To: design team
Subject: kick-off, enclosed five-axis gantry CNC router

Firms that trim thermoformed plastic and composite mouldings still do much of it by hand or on three-axis machines. We want to sell them a compact, enclosed five-axis gantry router, 25 a year.

**Work**
- Travel at the head's tilt pivot: at least 1,100 mm across, 800 mm front to back and 650 mm up and down.
- A moulding of 600 x 350 mm must be reachable on all four sides with the cutter level. Part and fixture up to 500 mm tall must pass under an upright cutter.
- One full turn round a part without unwinding; tilt of 90° either way.
- Rapids: 35 m/min level, 18 m/min vertical, 150°/s rotary.
- Side force at the cutter up to 300 N; trimmed edges within 0.25 mm.
- Spindle: at least 4 kW and 20,000 rpm, for ISO 30 holders.
- Table load 250 kg. Customers' fixtures use 3/8-16 threads on a 12 inch grid.

**Site**
- Floor area 3.4 x 3.4 m with the control panel in any position; ceiling 3.5 m; mass at most 3 t.
- Supply 480 V three-phase, 15 kW. Two 6 inch extraction hoses.
- Plastic, glass and conductive carbon dust, indoors.

**People**
- Loading by hand from the front through an opening at least 850 mm wide.
- No access until the cutter stands still. Doors bear a person leaning with 250 N, and windows hold a thrown 1/2 inch cutter.
- The vertical axis must not drop when power is lost or its motor comes uncoupled.
- Electrical equipment to IEC 60204-1.

**Making it**
We are a small machine builder with welding, machining, sheet-metal and assembly shops. Suppliers nearby offer castings, forgings, mouldings, extrusions, printing, grinding, heat treatment, coating and the usual catalogue parts.

---

**What the cutter asks of the machine**

The worst case is 300 N at the cutter tip, which lies 255 mm from the tilt pivot. With the cutter level that is 300 x 0.255 = 77 N m about swivel or tilt. With the head low, the same force acts almost 1.5 m below the bridge's axis.

A level cutter also uses up travel. To reach both sides of a 600 mm part the pivot needs 600 + 2 x 255 = 1,110 mm, and 860 mm for the 350 mm side. I set the strokes at 1,220 x 914 x 762 mm.

**Still table, moving bridge**

A moving table under a fixed gantry would carry less mass than a moving bridge. But its guides would lie in the dust, its load would change with each fixture, and hoses to the fixture would have to travel. I keep the table still and run the bridge on top beams 1.9 m up.

The table is 25.4 mm aluminium plate on four steel bearers, at most 458 mm apart. With 250 kg on a line midway between two, taking 640 mm of width and hinged edges, it sags about 0.08 mm.

**A bridge that resists twist**

The bridge is a 254 mm square steel tube with 9.5 mm walls, on rails 1,930 mm apart. Saddle, ram and head are estimated at 245 kg; at midspan they bend it 2,400 N x 1,930³ / (48 x 205,000 x 8.9e7) = 0.02 mm.

Twist matters more. 300 N at table height, 1,484 mm below the tube's axis, gives 445 N m. Half goes each way over 965 mm, and the tip moves 0.03 mm. Aluminium of the same section would give three times that, so the tube is steel.

The ram hangs ahead of the bridge's carriages, and together with the cutting force it can pull up on the rear ones. Profile rails take that pull; plain rollers on a track would not. Each size 30 carriage is rated 38.7 kN, against about 3.5 kN for a whole side of the bridge.

**Screws that stand still**

The level axes need 1,510 mm of thread. Turned at 35 m/min with a 20 mm lead, a 32 mm screw runs at 1,750 rpm. With one end floating and a 28 mm root it may run at about 1,850 rpm, the usual 80 % of its whirling speed. That is too close. I clamp and stretch the screw between end blocks and spin the nut instead, in a hub on two angular contact bearings.

Each side of the bridge has its own drive, so the control can square it. X uses the same drive, on a boxed bracket behind the ram. The vertical screw has only 1,045 mm of thread and is 25 mm thick, so it may turn.

**Force and speed, axis by axis**

- **X and each side of Y:** a 6 N m motor through 28:42 teeth gives 6 x 1.5 x 2π / 0.020 x 0.85 = 2,400 N. Cutting takes 300 N; the rest accelerates. 3,000 rpm gives 40 m/min. The screws are rated 28 kN.
- **Z:** the same motor on a 10 mm lead gives 4,800 N and 20 m/min. Ram and head, about 165 kg, need 1,620 N, and cutting 300 N.
- **Swivel:** 77 N m needed, 200 N m allowed, from a 750 W motor and a hollow 100:1 strain wave reducer.
- **Tilt:** 77 N m for cutting plus a little for the spindle's weight, 140 N m allowed, from 400 W and a smaller reducer of the same kind.

Both rotary axes are rated at 170°/s. The reducers bring their own crossed roller bearings, so swivel and tilt need no others.

**Holding the ram up**

The ram's weight puts 1,620 x 0.010 / 2π = 2.6 N m on its screw. The motor's brake holds it through the belt. If that belt breaks, the motor's brake is useless, so a second brake of 4 N m sits on the screw's lower end. Each has its own channel and can be tested alone.

The motor's encoder can't tell that the belt has gone; with it alone, the ram would sink until the control noticed the lost load. So a magnetic encoder, on a plate over the screw's upper end, reads the screw itself, and the control sets the screw's brake as soon as the two disagree.

**One arm rather than a fork**

A fork would put a second arm beside the spindle, just where a level cutter passes a moulding's wall. I use one arm, with the tilt reducer at its foot and the motor up in the shoulder. Shoulder, arm and arm cover are milled from 6061 aluminium, since the ram carries them.

**Welded, cut and milled for 25 a year**

Patterns and dies would not pay at this volume. Frame and bridge are sawn steel tube. The ram is laser-cut, folded sheet with a 9.5 mm back plate. They are welded with stock left on every seat, stress-relieved, then machined. This asks for raised pads that a cutter can reach, with a shoulder to set each rail against.

Sheet steel makes the walls and cases, and milled aluminium the bearing and motor housings. Belt and nut guards are printed in PA12. Rails, screws, motors, reducers, belts, spindle, chains and switchgear are bought.

**Doors beside the operator**

Hinged doors would sweep 600 mm into the floor where parts are carried. Two sliding doors, 510 mm of travel each, leave about 980 mm clear between their keepers. Two lower rollers carry each door; a single upper one guides it. The skirts slope inward to the lower track.

The panes are 6 mm polycarbonate. A 62 g cutter leaving at its rim speed of 16 m/s carries 8 J. A guard lock holds each door until the spindle's standstill is seen.

**Cables and dust**

Three energy chains follow Y, X and Z. Inside the ram the head's cables hang in two slack turns, then pass through the swivel's hollow bore in a plastic liner. Carbon dust conducts, so the drives sit in a sealed cabinet with its own cooler.

**Order of assembly and service**

The frame is levelled first, then table, Y rails and bridge go on. Ram, Z screw and saddle are built on a bench and bolted on as one. The swivel unit enters the ram from below, and the head follows. Energy chains, cabinet, walls, doors and console come last.

The X and Y drive housings are tightened only once the nut has centred itself on its screw, so their screws stay within reach. Hatches open the ram and the rear ends of the beams.

**Check against the brief**

- Travel: met, 1,220 x 914 x 762 mm.
- Level cutter on four sides: met, up to 710 x 404 mm. Its axis comes no lower than 142 mm above the table, so low parts need a raised fixture.
- Height under the upright cutter: met, 649 mm.
- Swivel and tilt: met, ±360° and ±100°.
- Rapids: met by rating, 40 and 20 m/min and 170°/s.
- 300 N: met by the drives. Edges within 0.25 mm: not shown, since ram, carriages, reducers and X bracket add to the bridge's 0.03 mm. At about 100,000 N m/rad, usual for its size, the tilt reducer alone gives 77 / 100,000 x 255 = 0.20 mm. The whole has to be summed and tested, and a stiffer reducer fitted if it exceeds the limit.
- Spindle: met, 4.5 kW, 24,000 rpm, ISO 30.
- Table: met, rated 300 kg, with 15 threaded inserts on the grid.
- Floor: met, about 3.02 x 2.99 m with the console at its furthest. Height: met, 3.19 m with the ram up. Mass: met by estimate, 2.4 t.
- Supply: 480 V met. 15 kW isn't shown: the motors' ratings add up to 13.3 kW, with cooler and 24 V supply 14.2 kW, before losses. The real draw is to be worked out and measured, and capped by the control if need be.
- Extraction: met, two 6 inch spigots. Life of guides and electronics in the dust: to be tested.
- Opening: met, about 980 mm. No access before standstill: met at the doors. Missed over the open top, since a level cutter comes within 190 mm of the doors and 255 mm below their top. Before release, fixed screens must rise above doors and beams, clear of the moving bridge and the console's arm, to the height that ISO 13857 asks for, and reaching over them must be assessed.
- Leaning and thrown cutter: to be tested. The inner top corner of each door has no roller, only the keepers.
- No drop: met once the brakes are set, even without the belt, 4 N m against 2.6. When power is lost they need a moment to grip, and the ram sinks a little. Missed by some centimetres if the belt breaks while the brakes are off: the screw's encoder has its brake set, but 0.05 s may pass before that grips. The falling ram has to spin the screw and its pulley, whose 0.00075 kg m² x (2π / 0.010)² act like 300 kg more, so it gains 1,620 / 465 = 3.5 m/s². From rest it falls 3.5 x 0.05² / 2 = 4 mm and reaches 0.17 m/s. The 1.4 N m that the brake has to spare, 880 N at the ram, then stop it in 465 x 0.17² / (2 x 880) = 8 mm. From full speed downward it is about 90 mm in all. Before release, how far the ram sinks in either case has to be measured, and a stronger brake found if that could hurt anyone.
- IEC 60204-1: the axes' stops are of category 1. Missed for the spindle: its shaft, about 0.0019 kg m², takes 0.0019 x 2,513 / 4.3 = 1.1 s to brake even at peak torque, but the safety relay cuts the torque after 0.5 s. That delay must be lengthened; the whole is to be tested.

The top is open, because the ram needs it, so dust and noise escape. Before release, both have to be measured where the operator stands, with both hoses drawing; above the workplace limits, the fixed screens must be carried up and roofed over above the raised ram, for which the 3.5 m ceiling leaves room. The model still lacks the fixed screens and their roof.

Weak spots still open: only the control keeps a lowered tool off the table, so its limits must be proved at every tilt. The swivel has no hard stop, so a lost reference could wind up its cables; it needs one that allows both turns. The tilt buffers take 3 J each, too little for a full-speed run: the reducer's input alone, 380 g at about 20 mm radius, brings 0.38 x 0.020² x 297² / 2 = 6.7 J. Larger ones must be fitted and tested.

design.py (build123d, millimetres) builds the pieces and their assembly, and ends with product, the parts list, where each made piece names the folder of its shop programs. Its other words: bodies: what moves as one, the first standing still; joins: how the copies of a body hold; joints: a tree, each at 0 in the pose drawn; stops: copies that meet at the end of a range; loops: pins that close a linkage; couples: gears, screws, belts and cables; cables: drawn only; order: each copy with the way it comes from, and how far; show: about six seconds of the product at work; carries: the load of its use; yearly: how many are made in a year; spec: the ratings, loads, sizes and flows of such a product; drives: what moves each axis; tools: tool points with their payload; tolerances: datums, sizes and fits that matter, by piece. Part 1 of 6:

FILE: design.py
"""Enclosed five-axis overhead-gantry router: bridge (Y), saddle (X), ram (Z), swivel (C), tilt (B) and spindle."""

import math
from contextlib import contextmanager

from build123d import *


RIGHT, BACK, UP = Vector(1, 0, 0), Vector(0, 1, 0), Vector(0, 0, 1)
LEFT, FRONT, DOWN = -RIGHT, -BACK, -UP
SIDES = (-1, 1)
HAND = {-1: "left", 1: "right"}
ON = (Align.CENTER, Align.CENTER, Align.MIN)
UNDER = (Align.CENTER, Align.CENTER, Align.MAX)
SIN45 = math.sin(math.radians(45))

# Inch stock, and metric coarse threads
SHEET, SHEET_12, SHEET_11 = 1.9, 2.66, 3.04
PLATE_5, PLATE_6, PLATE_8, PLATE_10, PLATE_13, PLATE_16, PLATE_19, PLATE_25 = 4.76, 6.35, 7.94, 9.53, 12.7, 15.88, 19.05, 25.4
BAR_16, BAR_19, BAR_29 = 15.875, 19.05, 28.575
PITCH = {3: 0.5, 4: 0.7, 5: 0.8, 6: 1, 8: 1.25, 10: 1.5, 12: 1.75, 14: 2, 24: 3}
CORE = {3: 2.5, 4: 3.3, 5: 4.2, 6: 5, 8: 6.8, 10: 8.5, 12: 10.2, 14: 12, 24: 21}
CLEAR = {3: 3.2, 4: 4.5, 5: 5.5, 6: 6.6, 8: 9, 10: 11, 12: 13.5}
LOOSE = {5: 6.5, 6: 7.5, 10: 12.5}  # holes in sheet that is screwed to a weldment
SUNK = {4: 8.5, 5: 9.5, 6: 11, 8: 14.5, 10: 17.5, 12: 20}
PRESS = 0.02  # holes for pressed dowels are reamed this much under size
NIP = 0.3  # a pair of bearings stands this much proud, so that its cap clamps it

# Frame; the front legs' front faces lie at y = 0
FRAME_TOP = 1900
LEG_X, LEG_PITCH, LEG_W, LEG_D, FRAME_WALL = 1000, 1450, 152.4, 203.2, 9.525
LEG_YS = (LEG_D / 2, LEG_PITCH + LEG_D / 2)
INNER_X, OUTER_X = LEG_X - LEG_W / 2, LEG_X + LEG_W / 2
BEAM_W, BEAM_H, BEAM_FRONT, BEAM_REAR = 203.2, 177.8, -380, 1875
BEAM_X, BEAM_OUT, BEAM_UNDER = INNER_X + BEAM_W / 2, INNER_X + BEAM_W, FRAME_TOP - BEAM_H
SIDE_RAIL_Z, CROSS_TOP, CAP_FLARE = 746, 603, 50
FOOT_W, FOOT_TOE, FOOT_HEEL, JACK_AT = 170, 300, 115, (50, 272)
GUSSET_W, GUSSET_LEG = 101.6, 148
WALL_SCREW_Y, WALL_SCREW_ZS = 70, (800, 1230, 1660)  # on the legs' inner faces
WALL_MID_YS, WALL_TOP_Z = (600, 1050), 1765
REAR_WALL_XS, REAR_WALL_ZS = (-460, 0, 460), (561, WALL_TOP_Z)  # its screws
PORT = 22
VENT = 3.2  # in tubes that welding would seal
WIRE_HOLE, WIRE_Z, WIRE_FRONT_Y, WIRE_REAR_Y = 25, 1790, -240, 1526  # cable ways in the top beams
BEARER_XS, BEARER_W, BEARER_H = (-686, -229, 229, 686), 101.6, 152.4
TABLE_W, TABLE_D, TABLE_T, TABLE_Y, TABLE_PAD = 1524, 914.4, 25.4, 507, 12.4
TABLE_TOP = CROSS_TOP + TABLE_PAD + TABLE_T
TABLE_PAD_L, TABLE_PAD_W, TABLE_SCREW_PITCH = 640, 50.8, 290
FLAT_HEAD, TABLE_SINK = 22.4, 23.5  # ISO 10642 M10
INSERT_GRID, INSERT_L = 304.8, 16  # 3/8-16 inserts on 12 inch centres
FLOOR_FRONT, REAR_WALL_Y = 60, LEG_PITCH + LEG_W
TABLE_SEAL, TABLE_SEAL_INSET = 13, 14
DUST_D, DUST_WALL, DUST_L, DUST_XS, DUST_Z, DUST_SLOT = 152.4, 3.175, 80, (-460, 460), 690, 20  # spigots for 6 inch extraction hose

# Profile rails: width, height, waist, hole pitch, screw, counterbore depth; carriages: height, gap, width, length, block, hole pitch, thread depth
RAIL_30, CARRIAGE_30 = (28, 26, 20.5, 80, 8, 12), (45, 6, 60, 97.4, 70, 40, 10)
RAIL_25, CARRIAGE_25 = (23, 22, 16.6, 60, 6, 9), (40, 5.5, 48, 84, 58, 35, 8)
PAD_W, Y_PAD_L = 44.45, 1350  # the Y pads end short of their rails, so that the cutter runs out ahead of the stop lugs
NIPPLE_L = 12  # DIN 71412 grease nipples
# Past its soft limit a slide first trips its limit switch, then meets a buffer; rails and screws leave room for the buffer's whole stroke, 0.7 of its length
TRIP, OVERRUN = 2, 5
BUFFER_40, BUFFER_30, BUFFER_15 = (40, 40, 8, 12), (30, 30, 8, 12), (15, 10, 4, 5)  # diameter, length, stud, its length
LIMIT_D, LIMIT_L, LIMIT_GAP, FLAG = 12, 100, 2, (40, 24)
STOP_GUSSET = (100, 48)

# Y axis and bridge
Y_RANGE = (-450, 464)
Y_RAIL_X, Y_RAIL_Y, Y_RAIL_L, Y_PAD_T = 965, 865, 1370, 15.5
Y_RAIL_Z = FRAME_TOP + Y_PAD_T
Y_CARRIAGE_YS = (715, 1000)
SHOE_XS, SHOE_YS, SHOE_T = (850, 1028), (560, 1055), 31
SHOE_Z = Y_RAIL_Z + CARRIAGE_30[0]
SHOE_BOLTS = [(x, y) for x in (867, 905) for y in (845, 1019)]
FOOT_PAD_T, FOOT_PAD_D, Y_LIMIT_X, Y_LIMIT_HOLE, BRIDGE_WIRE_AT = 6.5, 210, 1005, 20, (1085, 1010)
BRIDGE, BRIDGE_FRONT = 254, 805
BRIDGE_REAR, BRIDGE_Y = BRIDGE_FRONT + BRIDGE, BRIDGE_FRONT + BRIDGE / 2
BRIDGE_Z = SHOE_Z + SHOE_T + FOOT_PAD_T + BRIDGE / 2
BRIDGE_TOP = BRIDGE_Z + BRIDGE / 2
BRIDGE_CAP_PITCH = 190
SCREW_LIFT = 48  # ball screw axis over the tube that carries it
Y_SCREW_X, Y_SCREW_ENDS = 1075, (180, 1690)
END_W, END_L, END_H, END_HOLES = 66, 50, 59, (46, 26)
SEAT_T, SCREW_PAD_W = 12.7, 76.2  # pads under end blocks and drive housings, as faced
END_AXIS = SCREW_LIFT - SEAT_T

# Spinning-nut drive, shared by X and both sides of Y; z along the screw, x toward the motor
SCREW_D, SCREW_LEAD, SCREW_END_D = 32, 20, 25
NUT_D, NUT_L, NUT_FLANGE, NUT_PCD, NUT_FLANGE_T = 50, 78, 80, 65, 12
NUT_ANGLES = (0, 45, 135, 180, 225, 315)  # DIN 69051 flange
BEARING_7009, BEARING_7004 = (45, 75, 16), (20, 42, 12)
HOUSING_W, HOUSING_LIP, HOUSING_NOSE, HOUSING_END = 130, 5, 55, 246
CAP_Z = HOUSING_LIP + 2 * BEARING_7009[2]
HOUSING_T = CAP_Z - NIP
HOUSING_BOLTS = [(x, s * y) for x, y in ((40, 48), (230, 22)) for s in SIDES]
CAP_PCD = 96
HUB_CUP, HUB_END, HUB_BORE, HUB_COLLAR, HUB_SEAT_END = -80, 89, 34, 54, 75
HUB_KEY = (6, 25, 3)  # width, length, depth in the hub
BELT_PITCH, BELT_PLD, BELT_BACK, TOOTH_H = 5, 0.57, 1.17, 2.1  # HTD 5M
AXIS_TEETH, C_TEETH, B_TEETH = (42, 28), (50, 28), (40, 22)
XY_BELT, Z_BELT, C_BELT, B_BELT = 96, 80, 80, 168
BELT_Z, MOUNT_H, MOUNT_L, MOUNT_WEB, MOUNT_SLOTS = 60, 60, 184, 12, (160, 104)
GUARD_R, GUARD_T, GUARD_SCREWS = 41, 3, [(-80, s * 25) for s in SIDES]
NUT_GUARD_D, NUT_GUARD_L, NUT_GUARD_WALL, NUT_GUARD_EAR, NUT_GUARD_SCREWS = 89, 113, 2.5, 5, [(3, s * 55) for s in SIDES]
NUT_WAY, NIPPLE_ANGLE = NUT_GUARD_D + 5, 22.5
# Servos: flange, flange thickness, length, pilot, bolt circle, screw, shaft, shaft length, key
SERVO_130 = (130, 12, 175, 110, 145, 8, 24, 55, 8)
SERVO_130_BRAKE = (130, 12, 220, 110, 145, 8, 24, 55, 8)
SERVO_80 = (80, 8, 130, 70, 90, 6, 19, 36, 6)
SERVO_60 = (60, 7, 116, 50, 70, 5, 14, 30, 5)

# X axis and saddle
RAM_X, X_TRAVEL = 225, 1220
X_RANGE = (-X_TRAVEL / 2 - RAM_X, X_TRAVEL / 2 - RAM_X)
X_RAIL_L, X_RAIL_GAP, X_PAD_T, X_PAD_SHIFT = 1820, 210, 12.4, 8
X_CARRIAGE_X = 132
X_SCREW_Y, X_SCREW_ENDS, X_BUFFER_Y = 870, (-570, 940), 1000
SADDLE_W, SADDLE_T, SADDLE_ZS = 330, 24.5, (1980, 2360)
SADDLE_BACK = BRIDGE_FRONT - X_PAD_T - CARRIAGE_30[0]
SADDLE_FACE = SADDLE_BACK - SADDLE_T
BRACKET_X = RAM_X + SADDLE_W / 2
BRACKET_BOLT_ZS, BRACE_BOLT_XS = (2130, 2180, 2280, 2310, 2340), (-140, -30, 30, 125)
BRACE_REACH, BOX_TUBE, BOX_FRONT = 305, 101.6, 16  # from the saddle's middle plane
PULLEY_WAY, PULLEY_RECESS = 80, (42, 20, 4)  # for the Z screw's pulley at the bottom of the stroke: diameter in the brace; width, length and depth in the saddle
X_LIMIT_AT, Z_LIMIT_AT, GREASE_X, GREASE_SCREWS = (130, 0), (118, -40), 130, ((0, -15), (0, -29))  # on the saddle

# Z axis and ram
Z_RANGE = (-672, 90)  # the head's arm clears table and hoppers everywhere; the lowest part is for a level spindle, and the control keeps the tool off them
RAM_W, RAM_D, RAM_BOTTOM, RAM_TOP, RAM_KNEE = 203.2, 304, 1911, 3090, 2950
Z_PAD_T, Z_PAD_W, Z_RAIL_X, Z_RAIL_L, Z_RAIL_Z = 25, 31.75, 78, 1178, 2500
Z_CARRIAGE_ZS = (2070, 2330)
RAM_BACK = SADDLE_FACE - CARRIAGE_25[0] - Z_PAD_T
RAM_FRONT, RAM_H, RAM_IN, RAM_BEND = RAM_BACK - RAM_D, RAM_TOP - RAM_BOTTOM, RAM_W - 2 * PLATE_5, 7
RAM_CORNER, RAM_SEAM = RAM_BEND + PLATE_5, 36  # the ram is too deep to fold in one piece
SLOPE_RUN, SLOPE_L = RAM_TOP - RAM_KNEE, (RAM_TOP - RAM_KNEE) / SIN45 - PLATE_5
RAM_PORT_Y, RAM_PORT_ZS, LID_SCREW_Z = 550, (1965, 2580), 3060
HATCH, HATCH_PITCH, HATCH_WINDOW, HATCH_Z = (172, 164), 140, 118, 2073
Z_SCREW_D, Z_LEAD, Z_SCREW_OFF, Z_NUT = 25, 10, 30, (40, 85, 62, 51)  # nut: body, length, flange, bolt circle
Z_SCREW_Y = RAM_BACK + Z_SCREW_OFF
Z_BLOCK_W, Z_BLOCK_T, Z_BLOCK_BOLT, Z_CAP_HOLES = 100, HOUSING_LIP + 2 * BEARING_7004[2] - NIP, 39, (48, 38)
Z_FIXED_Z, Z_FLOAT_Z, Z_FLOAT, Z_BLOCK_AXIS, Z_BLOCK_SINK = 2980, 1945, 1, 27, 17  # the lower bearing floats off its shoulder
Z_BLOCK_ZS = (Z_FIXED_Z + Z_BLOCK_T / 2, Z_FLOAT_Z + Z_FLOAT - Z_BLOCK_T / 2)
Z_NUT_TOP, Z_NUT_BLOCK, Z_NUT_BOLTS = 2180, (104, 60), (80, 30)
Z_STOP_BAR, Z_BUFFERS = (50.8, 25.4), [(s * 35, -35) for s in SIDES]
Z_STOP_ZS = (Z_FLOAT_Z + Z_FLOAT + Z_RANGE[1] + OVERRUN + BUFFER_30[1], Z_FIXED_Z + Z_RANGE[0] - OVERRUN - BUFFER_30[1])
SCREW_BRAKE, BRAKE_WIRE_AT, BRAKE_WIRE_HOLE = (64, 56, 42), (55, 2000), 9
ENCODER, MAGNET, ENCODER_PLATE_W = (40, 36, 10), (12, 4), 160  # the encoder hangs 1 above a magnet on the Z screw's upper end
ENCODER_SCREWS, ENCODER_PLATE_SCREWS = [(s * 14, 0) for s in SIDES], [(s * 70, -Z_SCREW_OFF - PLATE_10 / 2) for s in SIDES]
Z_MOTOR_Z, Z_BELT_Z, Z_MOTOR_SLOTS = 3023, 3060, (156, 90)
DUCT_L, DUCT_H, DUCT_D, DUCT_Z, DUCT_POSTS = 376, 116, 63, 2722, ((16, 36), (215, -38))
DUCT_WINDOW = (130, 76)

# Head; u runs from the C axis toward the arm
C_Y, C_POSE, B_POSE = 500, -30, -45
C_PLATE_T, C_BOLT_YS, CLEAT_W = 24, (-118, -70, 70, 118), 25.4
RAM_FLANGE_T, RAM_FLANGE_PROUD, RAM_FLANGE_WINDOW, ROOT_GAP, C_DOWEL, C_DOWEL_Y = 16, 2, (143, -115, 143), 1.5, 8, 94
C_SEAT = RAM_BOTTOM - RAM_FLANGE_PROUD - C_PLATE_T
# Strain wave reducers: flange, its thickness, bolt circle, screw, body, depth, output height, output, its bolt circle, bore, shaft, input, its bolt circle, input depth
REDUCER_40 = (175, 14, 158, 6, 140, 40, 30, 118, 88, 46, 55, 64, 55, 48)
REDUCER_32 = (147, 11, 132, 5, 115, 32.5, 25, 97, 72, 36, 44, 54, 45, 39.5)
PILOT, PULLEY_WEB = 3, 8
SLIP = 0.12  # a milled register is this much wider than its bought spigot
C_MOUNT, C_MOUNT_SLOTS = (80, 136, 54), (44, 112)
HEAD_W, HEAD_WALL, SHOULDER_H, SHOULDER_ROOF, ARM_U = 176, 20, 104, 20, 105
HEAD_TOP = C_SEAT - REDUCER_40[6] + PILOT
B_DROP, ARM_T, ARM_FLOOR, ARM_COVER_T = 403, 85, 30, 30
HEAD_RIM, SHOULDER_ROUND, COVER_ROUND = (HEAD_W - HEAD_WALL) / 2, 8, 6
ARM_BOLT_DROPS, ARM_DOWEL_DROP, DOWEL_SLOT = (16, 84), 50, (8, 6.02, 12)
ARM_COVER_SCREWS = [(s * HEAD_RIM, z) for s in SIDES for z in (50, 165, 280)] + [(0, -HEAD_RIM), (0, B_DROP - 7)]
SHOULDER_SCREWS = [(u, s * HEAD_RIM) for u in (0, 45) for s in SIDES]
B_LEAN = 4.5  # the B motor lies beside the cables from the C bore
LINER_D, LINER_BORE, LINER_SEAT, OUTLET_D, OUTLET_DROP = 43, 38, 17, 32, 68
C_HOME_AT, C_FLAG_AT, B_HOME_AT, B_WIRE_AT = (35, -94), (90, 44), (-58, 66), (-61, 38)
B_STOP_R, B_STOP_ANGLE, B_STOP_Y, B_BUFFER_Z, B_STOP_BLOCK, B_STOP_SCREWS = 88, 55, 82, 11, (36, 38.1), ((0, 3), (0, 21))
SPINDLE_W, SPINDLE_TOP, SPINDLE_END, SPINDLE_NOSE, TOOL_TIP = 124, 85, -125, -170, -255
CRADLE_U, CRADLE_T, CRADLE_W = 65, 18, 172
SPINDLE_BOLTS, SPINDLE_DOWELS = ([(s * 73, z) for s in SIDES for z in zs] for zs in ((45, -10, -90), (18,)))

# Energy chains: 67 pitch, 100 x 50 outside
LINK, LINK_W, LINK_H, LINK_SIDE, LINK_PIN, LINK_BAR = 67, 100, 50, 10, 16, 5
CHAIN_END_L, CHAIN_SCREW_AT = 66, (50, 25)
TRAY_L, TRAY_W, TRAY_SCREW_PITCH, TRAY_SCREW_DROP = 700, 170, 280, 30
Y_TRAY_Y, Y_TRAY_Z, Y_CHAIN_X, Y_CHAIN_Y = 290, 1835, 1187, 557
X_TRAY_XS, X_TRAY_Z, X_CHAIN_X, X_CHAIN_Y = (-652, 50, 752), 2195, -176, 1150
SHELF = (60, 104)

# Enclosure and doors
WING_W, WING_KNEE, WING_TOP, WING_FOLD, WING_SLOPE = 334, 750, 1880, 53, 395
WING_RETURN, DOOR_BUMPER = 40, (30, 10, 15)
CHEEK_FROM, CHEEK = 60, ((0, 9), (255, 44), (255, 12), (335, 18))  # along the hopper's edge; it follows the door's strut and roller block at 6
HOPPER_REAR, HOPPER_STEP, HOPPER_CHAMFER = 42, 230, (16, 25)  # the side hopper ends ahead of the table, and steps round the cross member
FLAP_H, FLAP_END = 102, 4  # a flap at its rear edge closes the corner between leg and cross member, clear of their weld
WINDOW_ZS, PANE_T, PANE_LAP, TAPE_T = (925, 1695), 6, 27, 1
PANE_BOLT, PANE_HOLE = 14, 9  # from the window's edge; the wide holes let the pane grow with heat
SIDE_WINDOW_YS, WING_FRONT_WINDOW, WING_SIDE_WINDOW = (235, 830), 145, -155
WING_WINDOW_W = 190
TRACK, TRACK_LIP, TRACK_SLOT, TRACK_CHAMBER, TRACK_THICK, TRACK_FLOOR = 50.8, 6, 14, (35.4, 12), 12, 7
ROLLER_D, ROLLER_W, SPACER_D, SPACER_BORE, SPACER_L = 35, 11, 12.7, 8.2, 36.5
PROFILE, SLOT_DEPTH, DOOR_W, DOOR_GAP, DOOR_TRAVEL = 40, 12, 600, 1, 510  # 40 series, slot 8
DOOR_RAIL_L = DOOR_W - 2 * PROFILE
STILE_XS = (DOOR_GAP + PROFILE / 2, DOOR_GAP + DOOR_W - PROFILE / 2)
DOOR_X, DOOR_Y = DOOR_GAP + DOOR_W / 2, BEAM_FRONT - PLATE_10 - TRACK / 2
DOOR_TOP, DOOR_KNEE, KNEE_ANGLE, STRUT_L, STRUT_RAIL = 1800, 743, 45, 490, 450
DOOR_RAIL_ZS = (830, 878, DOOR_TOP - PROFILE / 2 - 8)
PANE_GRIP = 9
KNEE_HOLES, ROLLER_BLOCK_HOLES, ROLLER_BLOCK_END = (16, 52), (365, 395), 350
PANEL_W, PANEL_T, PANEL_SLOPE, PANEL_SCREW_XS = 519, 3, 545, (-220, 0, 220)
HANDLE_Z, HANDLE_PITCH = 1172, 117
UPPER_TRACK_XS, UPPER_TRACK_Z, TRACK_SCREW_XS, TRACK_SCREW_Z = (STILE_XS[1] - ROLLER_D / 2 - DOOR_BUMPER[2], 1205), 1830, (620, 750, 880, 1170), 1862
LOWER_TRACK_X, LOWER_TRACK_Z = STILE_XS[1] + DOOR_TRAVEL + ROLLER_D / 2 + DOOR_BUMPER[2], 465
LOWER_TRACK_SCREWS = (-850, -450, -150, 150, 450, 850)
TRACK_ADJUST = 4  # the upper tracks are set up or down to suit the doors
LOCK_X, LOCK_Y, LOCK_Z, LOCK_PITCH, LOCK_SIZE = INNER_X - WING_W, BEAM_FRONT + 22, 1600, 70, (68, 96, 30)  # on the wing's return
TONGUE, TONGUE_AT, LOCK_STROKE, STILE_PITCH, KEEPER_Z = (3, 16), 28, 7, 26, 1495
STOP_AT = (105, 1580)

# Console and its arm
PIVOT_AT, ARM_TURN, ARM_REACH, ARM_TUBE, DROP_D, DROP_L = (1025, -325), 8, 430, 101.6, 76.2, 148
PIN_D, PIN_L, PIN_COLLAR, PIN_BORE, PIN_GROOVE = 35, 100, 18, 20, 10
SOCKET_D, SOCKET_L, SOCKET_COLLARS, WASHER_T = 49.8, 96, (20, 86), 2
SWIVEL, SWIVEL_R, SWIVEL_DOWEL, SWIVEL_SLOT, ARM_BIAS = 45, 30.5, 8, (9, 6), 30  # a dowel in an arc keeps the cable from winding up
CONSOLE_W, CONSOLE_H, CONSOLE_D, CONSOLE_TURN = 480, 515, 180, -56
CONTROL, CONTROL_CUTOUT, CONTROL_AT, CONTROL_HOLES = (410, 350), (372, 312), (-5, -215), (392, 332)
CONSOLE_STOP_AT, PLUG_AT, PLUG_PITCH, CONSOLE_SCREW_X = (165, -452), (-55, -432), 56, 180

# Cabinet, on the right side toward the rear
CABINET_W, CABINET_H, CABINET_D, CABINET_Y, CABINET_Z = 950, 1040, 380, 1175, 1170
CABINET_BOLTS = ((376, 460), (376, -424), (0, -424), (-400, -424))
CORNER_BOLT = (CABINET_BOLTS[-1][0], CABINET_BOLTS[0][1])  # no frame lies behind this corner of the mounting plate: it is bolted to the case
CABINET_RETURN, LIP_SCREW, SEAL_W, SEAL_T, SEAL_GAP = 40, 22, 14, 6, 4
COVER_PLAY, COVER_RIM, COVER_SCREWS = 3, 30, [(CABINET_W / 2 - 13, y) for y in (-440, 0, 440)]
HINGE_YS, HINGE_PIN, HINGE_L, HINGE_HOLES, HINGE_REACH = (-400, 400), (12, 18), 30, (8, 22), (62, 30)  # the pin lies beside and behind the case's edge
AIR_AT, AIR_SCREWS = (-60, -330), ((-60, 40), (60, 40))
ENTRY_AT, ENTRY_CUTOUT, ENTRY_HOLES = (-415, 98), (76, 110), (50, 130)
COOLER, COOLER_HOLES, RESISTOR, RESISTOR_Z, ISOLATOR_Z = (280, 550, 200), (240, 580), (200, 200, 60), 390, 100
ENTRY_WINDOW, ENTRY_FLANGE, PLATE_GAP = (72, 106), (84, 118), 2
BEAM_ENTRY_YS = [CABINET_Y + ENTRY_AT[0] + s * 24 for s in SIDES]
EARTH_X, EARTH_COVER_Z = -340, -300
ISOLATOR_SIZE = (50, 64, 70)
GLAND_X, GLAND_OUT = -380, 120
BOARD, BOARD_T, BOARD_HOLES, BOARD_AT, STANDOFF = (128, 70), 2, (118, 60), (0, -130), 10
BOARD_HEADERS = {"Z screw brake": (-45, 27), "Z brake": (-27, 27), "B brake": (-9, 27), "stop contacts": (9, 27), "left lock": (27, 27), "right lock": (45, 27),
                 "commands": (-20, -27), "24 V": (33, -27)}


def belt_centres(teeth, belt):
    """The distance between two pulleys that a belt of so many teeth gives."""
    r1, r2 = (n * BELT_PITCH / (2 * math.pi) for n in teeth)
    free = (belt - sum(teeth) / 2) * BELT_PITCH / 4
    return free + math.sqrt(free**2 - (r1 - r2) ** 2 / 2)


XY_CENTRES, Z_CENTRES = belt_centres(AXIS_TEETH, XY_BELT), belt_centres(AXIS_TEETH, Z_BELT)
C_CENTRES, B_CENTRES = belt_centres(C_TEETH, C_BELT), belt_centres(B_TEETH, B_BELT)


# ---------------------------------------------------------------- features


def at(origin, z=UP, x=None):
    """A place whose z axis, and x axis if given, point those ways."""
    return Plane(Vector(origin), x_dir=x or (BACK if abs(Vector(z).X) > 0.9 else RIGHT), z_dir=z).location


def grid(dx, dy, centre=(0, 0)):
    return [(centre[0] + a * dx / 2, centre[1] + b * dy / 2) for a in SIDES for b in SIDES]


def polar(radius, angle):
    return radius * math.cos(math.radians(angle)), radius * math.sin(math.radians(angle))


def ring(pcd, count, start=0):
    return [polar(pcd / 2, start + k * 360 / count) for k in range(count)]


def level(spots, z):
    return [(x, y, z) for x, y in spots]


def rail_holes(rail, length):
    count = int((length - 16) // rail[3]) + 1
    return [(k - (count - 1) / 2) * rail[3] for k in range(count)]


def drill(d, depth, spots, out=UP):
    with Locations(*[at(spot, out) for spot in spots]):
        Cylinder(d / 2, depth, align=UNDER, mode=Mode.SUBTRACT)


def tap(d, depth, spots, out=UP):
    """Blind threads, drilled three pitches deeper."""
    drill(d, depth, spots, out)
    drill(CORE[d], depth + 3 * PITCH[d], spots, out)


def counterbore(d, sink, depth, spots, out=UP):
    drill(CLEAR[d], depth, spots, out)
    drill(SUNK[d], sink, spots, out)


def seat(d, depth, spot, out=UP, lead=0.5):
    """A bore that locates, with its lead-in."""
    drill(d, depth, [spot], out)
    with Locations(at(spot, out)):
        Cone(d / 2, d / 2 + lead, lead, align=UNDER, mode=Mode.SUBTRACT)


def pierce(d, spots):
    with Locations(*spots):
        Circle(d / 2, mode=Mode.SUBTRACT)


def track_slots(spots):
    with Locations(*spots):
        SlotOverall(LOOSE[6] + 2 * TRACK_ADJUST, LOOSE[6], rotation=90, mode=Mode.SUBTRACT)


def window(w, h, radius, centre=(0, 0)):
    with Locations(centre):
        RectangleRounded(w, h, radius, mode=Mode.SUBTRACT)


def span(x0, x1, y0, y1, radius=0, mode=Mode.ADD):
    with Locations(((x0 + x1) / 2, (y0 + y1) / 2)):
        if radius:
            RectangleRounded(abs(x1 - x0), abs(y1 - y0), radius, mode=mode)
        else:
            Rectangle(abs(x1 - x0), abs(y1 - y0), mode=mode)


def outline(*corners, mode=Mode.ADD):
    area = sum(a[0] * b[1] - b[0] * a[1] for a, b in zip(corners, corners[1:] + corners[:1]))
    Polygon(*(corners if area > 0 else corners[::-1]), align=None, mode=mode)


def box_section(w, h, wall):
    RectangleRounded(w, h, 2 * wall)
    RectangleRounded(w - 2 * wall, h - 2 * wall, wall, mode=Mode.SUBTRACT)


def mitre(through, outward):
    split(bisect_by=Plane(Vector(through), z_dir=outward), keep=Keep.BOTTOM)


def fold(sheet, a, b, angle, t, radius):
    """Bends the sheet that lies on that plane at its edge a to b (the metal is on the right); gives the flange's plane, x along the edge."""
    start, end = sheet.from_local_coords(a), sheet.from_local_coords(b)
    along, normal = (end - start).normalized(), sheet.z_dir
    axis = Axis(start + normal * (t + radius), along) if angle > 0 else Axis(start - normal * radius, -along)
    revolve(Face(Wire.make_polygon([start, end, end + normal * t, start + normal * t])), axis, abs(angle))
    swing = Axis((0, 0, 0), axis.direction)
    return Plane(axis.position + (start - axis.position).rotate(swing, abs(angle)), x_dir=along, z_dir=normal.rotate(swing, abs(angle)))


def turned(*profile):
    """A round piece from its half section, as (radius, z)."""
    with BuildPart() as piece:
        with BuildSketch(Plane.XZ):
            outline(*profile)
        revolve(axis=Axis.Z)
    return piece.part


# ---------------------------------------------------------------- frame


def make_leg():
    with BuildPart() as leg:
        with BuildSketch():
            box_section(LEG_W, LEG_D, FRAME_WALL)
        extrude(amount=BEAM_UNDER - PLATE_19)
        drill(6, FRAME_WALL, [(-LEG_W / 2, s * WALL_SCREW_Y, z - PLATE_19) for s in SIDES for z in WALL_SCREW_ZS], LEFT)
    return leg.part


def make_foot_plate():
    with BuildPart() as plate:
        with BuildSketch():
            span(-FOOT_W / 2, FOOT_W / 2, -FOOT_TOE, FOOT_HEEL, 10)
        extrude(amount=PLATE_19)
        drill(24, PLATE_19, [(JACK_AT[0], -JACK_AT[1], PLATE_19)])  # M24 jack screw
        drill(17.5, PLATE_19, [(-JACK_AT[0], -JACK_AT[1], PLATE_19)])  # for an M16 anchor
    return plate.part


def make_foot_gusset():
    with BuildPart() as gusset:
        with BuildSketch():
            box_section(GUSSET_W, GUSSET_W, PLATE_6)
        extrude(amount=GUSSET_LEG, both=True)
        for s in SIDES:
            mitre((GUSSET_W / 2, 0, s * GUSSET_LEG * SIN45), (-1, 0, s))
        drill(VENT, PLATE_6, [(0, GUSSET_W / 2, 0)], BACK)
    return gusset.part


def top_beam(side):
    inner, outer = -side * BEAM_W / 2, side * BEAM_W / 2
    with BuildPart() as beam:
        with BuildSketch(Plane.XZ.offset(-BEAM_REAR)):
            with Locations((0, -BEAM_H / 2)):
                box_section(BEAM_W, BEAM_H, FRAME_WALL)
        extrude(amount=BEAM_REAR - BEAM_FRONT)
        drill(6, FRAME_WALL, [(inner, y, WALL_TOP_Z - FRAME_TOP) for y in WALL_MID_YS], LEFT * side)
        drill(WIRE_HOLE, FRAME_WALL, [(inner, y, WIRE_Z - FRAME_TOP) for y in (WIRE_FRONT_Y, WIRE_REAR_Y)], LEFT * side)
        if side > 0:
            drill(WIRE_HOLE, FRAME_WALL, [(outer, y, WIRE_Z - FRAME_TOP) for y in BEAM_ENTRY_YS], RIGHT)
            drill(6, FRAME_WALL, [(outer, CABINET_Y + EARTH_X, WIRE_Z - FRAME_TOP)], RIGHT)  # earth screw
            drill(6, FRAME_WALL, [(outer, Y_TRAY_Y + k * TRAY_SCREW_PITCH, Y_TRAY_Z - TRAY_SCREW_DROP - FRAME_TOP) for k in (-1, 0, 1)], RIGHT)
            drill(50, FRAME_WALL, [(PIVOT_AT[0] - BEAM_X, PIVOT_AT[1], 0)])
        else:
            drill(13, FRAME_WALL, [(BEAM_X - OUTER_X - 20, STOP_AT[0], -BEAM_H)], DOWN)
    return beam.part


def make_top_beam_left():
    return top_beam(-1)


def make_top_beam_right():
    return top_beam(1)


def make_side_rail():
    with BuildPart() as rail:
        with BuildSketch(Plane.XZ):
            box_section(LEG_W, LEG_D, FRAME_WALL)
        extrude(amount=LEG_D - LEG_PITCH)
        drill(6, FRAME_WALL, [(-LEG_W / 2, y - LEG_D, 0) for y in WALL_MID_YS], LEFT)
    return rail.part


def cross_tube(height, side, xs, below_top):
    with BuildPart() as tube:
        with BuildSketch(Plane.YZ):
            box_section(LEG_W, height, FRAME_WALL)
        extrude(amount=INNER_X, both=True)
        drill(6, FRAME_WALL, [(x, side * LEG_W / 2, height / 2 - below_top) for x in xs], BACK * side)
    return tube.part


def make_front_cross_member():
    return cross_tube(LEG_D, -1, LOWER_TRACK_SCREWS, CROSS_TOP - LOWER_TRACK_Z)


def make_rear_cross_member():
    return cross_tube(LEG_D, 1, REAR_WALL_XS, CROSS_TOP - REAR_WALL_ZS[0])


def make_rear_tie():
    return cross_tube(BEAM_H, 1, REAR_WALL_XS, FRAME_TOP - REAR_WALL_ZS[1])


def make_table_bearer():
    with BuildPart() as bearer:
        with BuildSketch(Plane.XZ):
            box_section(BEARER_W, BEARER_H, PLATE_6)
        extrude(amount=LEG_W - LEG_PITCH)
        drill(VENT, PLATE_6, [(0, (LEG_PITCH - LEG_W) / 2, -BEARER_H / 2)], DOWN)
    return bearer.part


def make_beam_front_cap():
    """Closes the top beam, and flares into the arm that carries the upper door track."""
    low, half, corner = UPPER_TRACK_Z - FRAME_TOP, BEAM_W / 2, 2 * FRAME_WALL
    with BuildPart() as cap:
        with BuildSketch():
            span(-half, half, -BEAM_H, 0, corner)
            outline((-half, corner - BEAM_H), (half, corner - BEAM_H), (half + CAP_FLARE, low), (-half - CAP_FLARE, low))
            span(UPPER_TRACK_XS[0] - BEAM_X, UPPER_TRACK_XS[1] - BEAM_X, low, low + TRACK, 3)
            track_slots([(x - BEAM_X, TRACK_SCREW_Z - FRAME_TOP) for x in TRACK_SCREW_XS])
        extrude(amount=PLATE_10)
    return cap.part


def make_beam_rear_cap():
    """With a hand hole, to pull the cables through the beams"""
    with BuildPart() as cap:
        with BuildSketch():
            RectangleRounded(BEAM_W, BEAM_H, 2 * FRAME_WALL)
            window(HATCH_WINDOW, HATCH_WINDOW, 12)
            pierce(5, grid(HATCH_PITCH, HATCH_PITCH))
        extrude(amount=PLATE_5)
    return cap.part


def pad(length, width, t, thread, holes, depth=None, shoulder=None):
    """A flat bar that is welded on, then faced and tapped. Beyond a shoulder (its y, the bar's thickness) the bar is left standing, as a datum edge."""
    with BuildPart() as bar:
        with BuildSketch(Plane.YZ):
            span(-width / 2, width / 2, 0, t)
            if shoulder:
                span(-width / 2, shoulder[0], 0, shoulder[1])
        extrude(amount=length / 2, both=True)
        (tap if depth else drill)(thread, depth or t, level(holes, t))
    return bar.part


def rail_pad(rail, length, width, t, bar, shift=0, depth=None):
    return pad(length, width, t, rail[4], [(x, shift) for x in rail_holes(rail, length)], depth, (shift - rail[0] / 2, bar))


def make_y_rail_pad():
    return rail_pad(RAIL_30, Y_PAD_L, PAD_W, Y_PAD_T, BAR_19)


def make_x_rail_pad():
    return rail_pad(RAIL_30, X_RAIL_L, PAD_W, X_PAD_T, BAR_16, X_PAD_SHIFT)


def make_z_rail_pad():
    return rail_pad(RAIL_25, Z_RAIL_L, Z_PAD_W, Z_PAD_T, BAR_29, depth=14)


def make_table_pad():
    return pad(TABLE_PAD_L, TABLE_PAD_W, TABLE_PAD, 10, [(k * TABLE_SCREW_PITCH, 0) for k in (-1, 0, 1)])


Y_STOP_XS = (Y_RAIL_X + 36, Y_RAIL_X)  # front and rear; the front stops stand further out, clear of the ram's duct
Y_BUFFER_AT = (-58, SHOE_Z + SHOE_T / 2 - FRAME_TOP)  # from the stop's line and the frame top


def make_y_stop_lug():
    """Cranked inward, so that the Y drive passes over it"""
    with BuildPart() as lug:
        with BuildSketch() as blank:
            outline((-25, 0), (40, 0), (40, 14), (-42, 98), (-80, 98), (-80, 52))
            fillet(blank.vertices().filter_by(lambda v: v.Y > 1), 6)
            pierce(8, [Y_BUFFER_AT])
        extrude(amount=PLATE_25)
    return lug.part


def make_stop_gusset():
    """Backs a stop lug"""
    length, height = STOP_GUSSET
    with BuildPart() as gusset:
        with BuildSketch():
            outline((0, 0), (length, 0), (length, 10), (12, height), (0, height))
        extrude(amount=PLATE_13)
    return gusset.part


def make_limit_flag():
    with BuildPart() as flag:
        with BuildSketch():
            Rectangle(*FLAG)
        extrude(amount=PLATE_6)
    return flag.part


def make_screw_pad():
    return pad(END_L + 4, SCREW_PAD_W, SEAT_T, 8, grid(*END_HOLES[::-1]), shoulder=(-END_W / 2, BAR_16))


def make_cabinet_pad():
    with BuildPart() as plate:
        with BuildSketch():
            RectangleRounded(70, 70, 5)
            pierce(10, [(0, 0)])
        extrude(amount=PLATE_13)
    return plate.part


STOP_SCREWS = ((-25, -25), (25, 25))


def make_stop_pad():
    """Under the stop button's box"""
    with BuildPart() as plate:
        with BuildSketch():
            RectangleRounded(70, 70, 5)
            pierce(5, STOP_SCREWS)
        extrude(amount=PLATE_6)
    return plate.part


def make_chip_floor():
    """One half"""
    with BuildPart() as floor:
        with BuildSketch():
            span(0.5, INNER_X - 4, FLOOR_FRONT - TABLE_Y, REAR_WALL_Y - 2 - TABLE_Y, 3)
            for x in BEARER_XS[2:]:
                window(TABLE_PAD_W + 16, TABLE_PAD_L + 16, 5, (x, 0))
        extrude(amount=SHEET_11)
    return floor.part


TABLE_SCREWS = [(x, k * TABLE_SCREW_PITCH) for x in BEARER_XS for k in (-1, 0, 1)]
TABLE_INSERTS = [(i * INSERT_GRID, j * INSERT_GRID) for i in range(-2, 3) for j in (-1, 0, 1)]


def make_table():
    with BuildPart() as table:
        with BuildSketch():
            Rectangle(TABLE_W, TABLE_D)
        extrude(amount=-TABLE_T)
        with Locations(*TABLE_SCREWS):
            CounterSinkHole(CLEAR[10] / 2, TABLE_SINK / 2, TABLE_T, 90)
        drill(14, TABLE_T, level(TABLE_INSERTS, 0))
    return table.part


# ---------------------------------------------------------------- bridge and spinning-nut drives

Y_LIMIT_AT = (Y_LIMIT_X - Y_RAIL_X, BRIDGE / 2)


def bridge_foot(side):
    """Origin: over the rail, under the bridge's face."""
    with BuildPart() as foot:
        with BuildSketch() as plan:
            x0, x1 = (side * (x - Y_RAIL_X) for x in SHOE_XS)
            y0, y1 = (y - BRIDGE_FRONT for y in SHOE_YS)
            outline((x1, y0), (x1, y1), (x0, y1), (x0, -40), (x0 + side * 36, y0))
            fillet(plan.vertices(), 5)
        extrude(amount=SHOE_T)
        for y in Y_CARRIAGE_YS:
            counterbore(8, 9, SHOE_T, level(grid(CARRIAGE_30[5], CARRIAGE_30[5], (0, y - BRIDGE_FRONT)), SHOE_T))
        drill(11.5, SHOE_T, [(side * (x - Y_RAIL_X), y - BRIDGE_FRONT, SHOE_T) for x, y in SHOE_BOLTS])  # room to square the bridge
        drill(LIMIT_D, SHOE_T, [(side * Y_LIMIT_AT[0], Y_LIMIT_AT[1], SHOE_T)])  # M12 x 1
    return foot.part


def make_bridge_foot_left():
    return bridge_foot(-1)


def make_bridge_foot_right():
    return bridge_foot(1)


def make_bridge_tube():
    with BuildPart() as tube:
        with BuildSketch(Plane.YZ):
            box_section(BRIDGE, BRIDGE, FRAME_WALL)
        extrude(amount=BEAM_OUT, both=True)
        drill(10, FRAME_WALL, [(s * x, y - BRIDGE_Y, -BRIDGE / 2) for s in SIDES for x, y in SHOE_BOLTS], DOWN)
        tray_z = X_TRAY_Z - TRAY_SCREW_DROP - BRIDGE_Z
        drill(6, FRAME_WALL, [(x + k * TRAY_SCREW_PITCH, BRIDGE / 2, tray_z) for x in X_TRAY_XS for k in (-1, 0, 1)], BACK)
        drill(Y_LIMIT_HOLE, FRAME_WALL, [(s * Y_LIMIT_X, 0, -BRIDGE / 2) for s in SIDES], DOWN)
        drill(WIRE_HOLE, FRAME_WALL, [(BRIDGE_WIRE_AT[0], BRIDGE_WIRE_AT[1] - BRIDGE_Y, BRIDGE / 2)])
    return tube.part


def make_foot_pad():
    """Welded under the bridge's end, and faced square to the X rail seats. Origin: over the Y rail"""
    with BuildPart() as plate:
        with BuildSketch():
            span(SHOE_XS[0] - Y_RAIL_X, SHOE_XS[1] - Y_RAIL_X, -FOOT_PAD_D / 2, FOOT_PAD_D / 2, 5)
            pierce(CLEAR[10], [(x - Y_RAIL_X, y - BRIDGE_Y) for x, y in SHOE_BOLTS])
            pierce(Y_LIMIT_HOLE, [(Y_LIMIT_AT[0], 0)])
        extrude(amount=FOOT_PAD_T)
    return plate.part


RIB_PLAY = 0.5


def make_bridge_rib():
    with BuildPart() as rib:
        with BuildSketch():
            RectangleRounded(BRIDGE - 2 * FRAME_WALL - RIB_PLAY, BRIDGE - 2 * FRAME_WALL - RIB_PLAY, 12)
            pierce(120, [(0, 0)])
            pierce(6, grid(BRIDGE_CAP_PITCH, BRIDGE_CAP_PITCH))
        extrude(amount=PLATE_10)
    return rib.part


def make_bridge_cap():
    with BuildPart() as cap:
        with BuildSketch():
            RectangleRounded(BRIDGE, BRIDGE, 2 * FRAME_WALL)
            pierce(CLEAR[6], grid(BRIDGE_CAP_PITCH, BRIDGE_CAP_PITCH))
        extrude(amount=SHEET_11)
    return cap.part


def make_drive_pad():
    """Carries a drive housing right up to its nut, and is faced after welding"""
    near, half = 14, HOUSING_W / 2
    with BuildPart() as plate:
        with BuildSketch() as blank:
            outline((near, -half), (120, -half), (HOUSING_END + 4, -40), (HOUSING_END + 4, 40), (120, half), (near, half))
            fillet(blank.vertices(), 8)
            pierce(NUT_WAY, [(0, 0)])
            pierce(10, HOUSING_BOLTS)
        extrude(amount=-SEAT_T)
    return plate.part


X_BUFFER_LIFT = 32


def make_x_stop_lug():
    with BuildPart() as lug:
        with BuildSketch() as blank:
            outline((-32, 0), (32, 0), (20, 54), (-20, 54))
            fillet(blank.vertices().group_by(Axis.Y)[-1], 6)
            pierce(8, [(0, X_BUFFER_LIFT)])
        extrude(amount=PLATE_25)
    return lug.part


def make_screw_end_block():
    """Holds one end of a standing ball screw, along z; a set screw bears on the end's flat."""
    top = END_H - END_AXIS
    with BuildPart() as block:
        with BuildSketch() as face:
            span(-END_W / 2, END_W / 2, -END_AXIS, top)
            fillet(face.vertices(), 2)
        extrude(amount=END_L)
        seat(SCREW_END_D, END_L, (0, 0, 0), DOWN)
        drill(CLEAR[8], END_H, [(x, top, END_L / 2 + z) for x, z in grid(*END_HOLES)], BACK)
        drill(8, top, [(0, top, END_L / 2)], BACK)
    return block.part


def make_drive_housing():
    bore, outer, width = BEARING_7009
    with BuildPart() as housing:
        with BuildSketch() as plan:
            half, tip = HOUSING_W / 2, HOUSING_W / 2 - HOUSING_NOSE
            outline((-HOUSING_NOSE, -tip), (0, -half), (HOUSING_END, -half), (HOUSING_END, half), (0, half), (-HOUSING_NOSE, tip))
            fillet(plan.vertices(), 8)
        extrude(amount=HOUSING_T)
        drill(outer - 9, HOUSING_T, [(0, 0, HOUSING_T)])
        seat(outer, 2 * width - NIP, (0, 0, HOUSING_T))
        tap(5, 12, level(ring(CAP_PCD, 4), HOUSING_T))
        tap(5, 12, level(NUT_GUARD_SCREWS, 0), DOWN)
        counterbore(10, 13, HOUSING_T, level(HOUSING_BOLTS, HOUSING_T))
        tap(8, 22, level(grid(*MOUNT_SLOTS, (XY_CENTRES, 0)), HOUSING_T))
    return housing.part


def make_bearing_cap():
    with BuildPart() as cap:
        with BuildSketch():
            RectangleRounded(86, 86, 9, rotation=45)
            pierce(BEARING_7009[1] - 9, [(0, 0)])
            pierce(CLEAR[5], ring(CAP_PCD, 4))
        extrude(amount=PLATE_6)
    return cap.part


HUB_R = BEARING_7009[0] / 2
HUB_OUTSIDE = [(NUT_FLANGE / 2 - 0.5, HUB_CUP), (NUT_FLANGE / 2, HUB_CUP + 0.5), (NUT_FLANGE / 2, -4), (NUT_FLANGE / 2 - 1, -3), (HUB_COLLAR / 2, -3),
               (HUB_COLLAR / 2, HOUSING_LIP), (HUB_R, HOUSING_LIP), (HUB_R, HUB_END - 1), (HUB_R - 1, HUB_END)]  # the end is threaded M45 x 1.5
HUB_INSIDE = [(HUB_BORE / 2, HUB_END), (HUB_BORE / 2, -12), (NUT_D / 2, -12), (NUT_D / 2, HUB_CUP + 0.5), (NUT_D / 2 + 0.5, HUB_CUP)]


def make_nut_hub():
    with BuildPart() as hub:
        with BuildSketch(Plane.XZ):
            outline(*HUB_OUTSIDE, *HUB_INSIDE)
        revolve(axis=Axis.Z)
        tap(8, 15, level([polar(NUT_PCD / 2, a) for a in NUT_ANGLES], HUB_CUP), DOWN)
        with BuildSketch(Plane((HUB_R, 0, BELT_Z - 2), x_dir=UP, z_dir=RIGHT)):
            SlotOverall(HUB_KEY[1], HUB_KEY[0])
        extrude(amount=-HUB_KEY[2], mode=Mode.SUBTRACT)
    return hub.part


def motor_bridge(size, channel, reach, slots, servo):
    """Straddles the belt and carries its motor; its wide screw holes let the belt be tightened."""
    length, width, height = size
    with BuildPart() as mount:
        with BuildSketch():
            RectangleRounded(length, width, 6)
        extrude(amount=height)
        with BuildSketch():
            span(-length, reach, -channel / 2, channel / 2, 12)
        extrude(amount=height - MOUNT_WEB, mode=Mode.SUBTRACT)
        drill(60, height, [(0, 0, height)])
        seat(servo[3] + SLIP, 4, (0, 0, height))
        (tap if servo[4] * SIN45 > channel else drill)(servo[5], 16, level(ring(servo[4], 4, 45), height))
        drill(11, height, level(grid(*slots), height))
    return mount.part


def make_motor_mount():
    with BuildPart() as mount:
        add(motor_bridge((MOUNT_L, HOUSING_W, MOUNT_H), 80, 50, MOUNT_SLOTS, SERVO_130))
        drill(5, MOUNT_WEB, level(GUARD_SCREWS, MOUNT_H))
        drill(11, MOUNT_H, [(x - XY_CENTRES, y, MOUNT_H) for x, y in HOUSING_BOLTS[2:]])  # the key reaches the housing's screws here
    return mount.part


def make_belt_guard():
    """Covers the hub's pulley. Origin: on the screw, level with the motor mount's top"""
    mouth, skirt = XY_CENTRES - MOUNT_L / 2 - 0.5, MOUNT_H - NIP - PLATE_6 - 1
    with BuildPart() as guard:
        with BuildSketch():
            head_plan(mouth, 2 * GUARD_R)
            span(0, mouth + 22, -GUARD_R, GUARD_R, 6)
            pierce(SCREW_D + 20, [(0, 0)])  # lets it lift over the screw's pad
            pierce(CLEAR[5] + 0.3, [(XY_CENTRES + x, y) for x, y in GUARD_SCREWS])
        extrude(amount=GUARD_T)
        for inset, mode in ((0, Mode.ADD), (GUARD_T, Mode.SUBTRACT)):
            with BuildSketch():
                head_plan(mouth, 2 * (GUARD_R - inset))
            extrude(amount=-skirt, mode=mode)
    return guard.part


def make_nut_guard():
    """A cup over the spinning hub and nut, with a hole for the grease gun's needle. Origin: on the screw, in the housing's seat"""
    with BuildPart() as guard:
        with BuildSketch():
            Circle(NUT_GUARD_D / 2)
        extrude(amount=-NUT_GUARD_L)
        with BuildSketch():
            with Locations((NUT_GUARD_SCREWS[0][0], 0)):
                SlotCenterToCenter(math.dist(*NUT_GUARD_SCREWS), 16, rotation=90)
            pierce(CLEAR[5] + 0.3, NUT_GUARD_SCREWS)
        extrude(amount=-NUT_GUARD_EAR)
        drill(NUT_GUARD_D - 2 * NUT_GUARD_WALL, NUT_GUARD_L - GUARD_T, [(0, 0, 0)])
        drill(SCREW_D + 6, NUT_GUARD_L, [(0, 0, 0)])
        drill(7.5, NUT_GUARD_L, [(*polar(NUT_PCD / 2, 180), 0)])
    return guard.part


def make_chain_tray():
    """Origin: on the tube's face, level with the tray's floor."""
    t, edge = SHEET_12, 3 + SHEET_12
    with BuildPart() as tray:
        floor = Plane.XY.offset(-t)
        with BuildSketch(floor):
            span(-TRAY_L / 2, TRAY_L / 2, edge, TRAY_W - edge)
            pierce(CLEAR[6], TRAY_CHAIN_HOLES)
        extrude(amount=t)
        with BuildSketch(fold(floor, (-TRAY_L / 2, TRAY_W - edge), (TRAY_L / 2, TRAY_W - edge), 90, t, 3)):
            span(0, TRAY_L, 0, 20)
        extrude(amount=t)
        with BuildSketch(fold(floor, (TRAY_L / 2, edge), (-TRAY_L / 2, edge), -90, t, 3)):
            span(0, TRAY_L, 0, 36)
            pierce(LOOSE[6], [(TRAY_L / 2 + k * TRAY_SCREW_PITCH, TRAY_SCREW_DROP - edge) for k in (-1, 0, 1)])
        extrude(amount=t)
    return tray.part


TRAY_CHAIN_HOLES = [(x, y + s * CHAIN_SCREW_AT[1]) for s in SIDES for x, y in (
    (X_CHAIN_X + CHAIN_SCREW_AT[0] - X_TRAY_XS[1], X_CHAIN_Y - BRIDGE_REAR), (Y_TRAY_Y - Y_CHAIN_Y - CHAIN_SCREW_AT[0], Y_CHAIN_X - BEAM_OUT))]


def make_chain_shelf():
    """Carries one end of an energy chain"""
    with BuildPart() as shelf:
        with BuildSketch():
            RectangleRounded(*SHELF, 3)
            pierce(6, [(0, s * CHAIN_SCREW_AT[1]) for s in SIDES])
        extrude(amount=-PLATE_6)
    return shelf.part


def make_chain_angle():
    """On the bridge's right cap, for the moving end of the Y chain. Origin: on the cap, level with the chain's seat, at the chain's screws"""
    t, edge = PLATE_6, PLATE_6 + 8
    with BuildPart() as angle:
        shelf = Plane.XY.offset(-t)
        with BuildSketch(shelf):
            span(edge, Y_CHAIN_X - BEAM_OUT + LINK_W / 2, -26, 26)
            pierce(6, [(Y_CHAIN_X - BEAM_OUT - SHEET_11 + s * CHAIN_SCREW_AT[1], 0) for s in SIDES])
        extrude(amount=t)
        with BuildSketch(fold(shelf, (edge, -26), (edge, 26), -90, t, 8)):
            span(0, 52, 0, 60)
        extrude(amount=t)
    return angle.part


# ---------------------------------------------------------------- saddle and ram

X_CARRIAGES, X_SINK, Z_SINK = grid(2 * X_CARRIAGE_X, X_RAIL_GAP), 7.5, 11
Z_CARRIAGES = [(s * Z_RAIL_X, z - BRIDGE_Z) for z in Z_CARRIAGE_ZS for s in SIDES]
NUT_BLOCK_BOLTS = grid(*Z_NUT_BOLTS, (0, Z_NUT_TOP - Z_NUT_BLOCK[1] / 2 - BRIDGE_Z))
Z_STOP_BOLTS = [(s * 20, z - e * Z_STOP_BAR[1] / 2 - BRIDGE_Z) for e, z in zip(SIDES, Z_STOP_ZS) for s in SIDES]
GREASE_AT = (GREASE_X, Z_NUT_TOP + NUT_FLANGE_T / 2 - BRIDGE_Z)

def make_saddle():
    """Origin: on its back, midway between the X rails; z points at the ram."""
    with BuildPart() as saddle:
        with BuildSketch():
            span(-SADDLE_W / 2, SADDLE_W / 2, SADDLE_ZS[0] - BRIDGE_Z, SADDLE_ZS[1] - BRIDGE_Z)
        extrude(amount=SADDLE_T)
        with BuildSketch(Plane.XY.offset(SADDLE_T)):
            with Locations((0, SADDLE_ZS[1] - BRIDGE_Z)):
                RectangleRounded(PULLEY_RECESS[0], 2 * PULLEY_RECESS[1], 9)
        extrude(amount=-PULLEY_RECESS[2], mode=Mode.SUBTRACT)
        counterbore(8, X_SINK, SADDLE_T, [p for c in X_CARRIAGES for p in level(grid(CARRIAGE_30[5], CARRIAGE_30[5], c), SADDLE_T)])
        counterbore(6, Z_SINK, SADDLE_T, [p for c in Z_CARRIAGES for p in level(grid(CARRIAGE_25[5], CARRIAGE_25[5], c), 0)], DOWN)
        counterbore(8, 9, SADDLE_T, level(NUT_BLOCK_BOLTS + Z_STOP_BOLTS, 0), DOWN)
        tap(8, 15, [(SADDLE_W / 2, z - BRIDGE_Z, SADDLE_T / 2) for z in BRACKET_BOLT_ZS], RIGHT)
        tap(8, 15, [(x, SADDLE_ZS[1] - BRIDGE_Z, SADDLE_T / 2) for x in BRACE_BOLT_XS], BACK)
        tap(5, 10, [(GREASE_AT[0] + x, GREASE_AT[1] + y, SADDLE_T) for x, y in GREASE_SCREWS])
        drill(LIMIT_D, SADDLE_T, level((X_LIMIT_AT, Z_LIMIT_AT), SADDLE_T))  # M12 x 1
    return saddle.part


def make_saddle_bracket():
    """Reaches over the bridge for the X drive and two chain ends. Origin: on the X screw"""
    y0, z0 = X_SCREW_Y, BRIDGE_TOP + SCREW_LIFT
    x_seat, z_seat = X_CHAIN.moving.position.Z - LINK_H / 2 - PLATE_6, Z_CHAIN.fixed.position.Y + LINK_H / 2 + PLATE_6
    corners = [(705, 2110), (747, 2110), (747, 2268), (905, 2268), (915, 2258), (1050, 2258), (1200, 2410), (1200, x_seat), (1096, x_seat),
               (1020, 2520), (940, 2490), (770, 2490), (650, 2572), (z_seat, 2572), (z_seat, 2512), (705, 2340)]
    with BuildPart() as bracket:
        with BuildSketch() as blank:
            outline(*[(y - y0, z - z0) for y, z in corners])
            fillet(blank.vertices(), 6)
            pierce(NUT_WAY, [(0, 0)])
            pierce(CLEAR[8], [(SADDLE_BACK - SADDLE_T / 2 - y0, z - z0) for z in BRACKET_BOLT_ZS])
        extrude(amount=PLATE_13)
    return bracket.part


def make_saddle_brace():
    """Lies on the saddle's milled top edge, and takes the X thrust in its own plane"""
    half = SADDLE_W / 2
    with BuildPart() as brace:
        with BuildSketch() as blank:
            outline((10 - half, -12), (half, -12), (half, BRACE_REACH), (half - BOX_TUBE, BRACE_REACH), (10 - half, 14))
            fillet(blank.vertices().filter_by(lambda v: v.X < half - 1), 6)
            pierce(CLEAR[8], [(x, 0) for x in BRACE_BOLT_XS])
            pierce(PULLEY_WAY, [(0, Z_SCREW_Y - SADDLE_BACK + SADDLE_T / 2)])
        extrude(amount=PLATE_13)
    return brace.part


def make_bracket_box():
    """Welded into the corner of brace and bracket, so that the thrust can't twist them"""
    with BuildPart() as tube:
        with BuildSketch():
            box_section(BOX_TUBE, BOX_TUBE, FRAME_WALL)
        extrude(amount=BRACE_REACH - BOX_FRONT - 10)
    return tube.part


def make_z_nut_block():
    """Origin: on the screw's axis, in the face that carries the nut's flange."""
    (width, height), reach = Z_NUT_BLOCK, SADDLE_FACE - Z_SCREW_Y
    with BuildPart() as block:
        with BuildSketch():
            span(-width / 2, width / 2, 2 - Z_BLOCK_AXIS, reach, 2)
        extrude(amount=-height)
        seat(Z_NUT[0], height, (0, 0, 0))
        tap(6, 15, level([polar(Z_NUT[3] / 2, a) for a in NUT_ANGLES], 0))
        tap(8, 17, [(x, reach, z) for x, z in grid(*Z_NUT_BOLTS, (0, -height / 2))], BACK)
    return block.part


def make_z_stop_bar():
    """One above the nut and one below; their buffers meet the screw's bearing blocks"""
    depth, height = Z_STOP_BAR
    with BuildPart() as bar:
        with BuildSketch(Plane.YZ):
            span(-depth, 0, 0, height)
        extrude(amount=Z_NUT_BLOCK[0] / 2, both=True)
        drill(Z_SCREW_D + 3, height, [(0, Z_SCREW_Y - SADDLE_FACE, height)])
        tap(8, 15, level(Z_BUFFERS, 0), DOWN)
        tap(8, 17, [(x, 0, height / 2) for x, _ in Z_STOP_BOLTS[:2]], BACK)
    return bar.part


def make_z_block_pad():
    """Welded on the ram's back, and faced with the rail pads"""
    with BuildPart() as plate:
        with BuildSketch():
            RectangleRounded(Z_BLOCK_W + 4, Z_BLOCK_T, 3)
            pierce(CLEAR[10], [(s * Z_BLOCK_BOLT, 0) for s in SIDES])
        extrude(amount=Z_SCREW_OFF - Z_BLOCK_AXIS)
    return plate.part


def make_z_bearing_block():
    bore, outer, width = BEARING_7004
    with BuildPart() as block:
        with BuildSketch():
            RectangleRounded(Z_BLOCK_W, 2 * Z_BLOCK_AXIS, 2)
        extrude(amount=Z_BLOCK_T)
        drill(outer - 6, Z_BLOCK_T, [(0, 0, Z_BLOCK_T)])
        seat(outer, 2 * width - NIP, (0, 0, Z_BLOCK_T))
        tap(5, 10, level(grid(*Z_CAP_HOLES), Z_BLOCK_T))
        counterbore(10, Z_BLOCK_SINK, 2 * Z_BLOCK_AXIS, [(s * Z_BLOCK_BOLT, Z_BLOCK_AXIS, Z_BLOCK_T / 2) for s in SIDES], BACK)
    return block.part


def make_z_bearing_cap():
    with BuildPart() as cap:
        with BuildSketch():
            RectangleRounded(64, 53, 5)
            pierce(BEARING_7004[1] - 6, [(0, 0)])
            pierce(CLEAR[5], grid(*Z_CAP_HOLES))
        extrude(amount=PLATE_8)
    return cap.part


def make_ram_front():
    """A shallow channel; the sides are butt welded to it and dressed flush. Origin: the middle of its lower edge."""
    t, half, knee, deep = PLATE_5, RAM_W / 2 - RAM_CORNER, RAM_KNEE - RAM_BOTTOM, RAM_SEAM - RAM_CORNER
    with BuildPart() as shell:
        front = Plane((0, 0, 0), x_dir=LEFT, z_dir=BACK)
        with BuildSketch(front):
            span(0, half, 0, knee)
            window(HATCH_WINDOW, HATCH_WINDOW, 12, (0, HATCH_Z - RAM_BOTTOM))
            pierce(5, grid(HATCH_PITCH, HATCH_PITCH, (0, HATCH_Z - RAM_BOTTOM)))
            window(*DUCT_WINDOW, 12, (0, DUCT_Z - RAM_BOTTOM))
        extrude(amount=t)
        with BuildSketch(fold(front, (half, knee), (half, 0), 90, t, RAM_BEND)):
            outline((knee, 0), (knee, deep), (-RAM_SEAM, deep), (-RAM_CORNER - 3, 3), (0, 3), (0, 0))
        extrude(amount=t)
        mirror(about=Plane.YZ)
    return shell.part
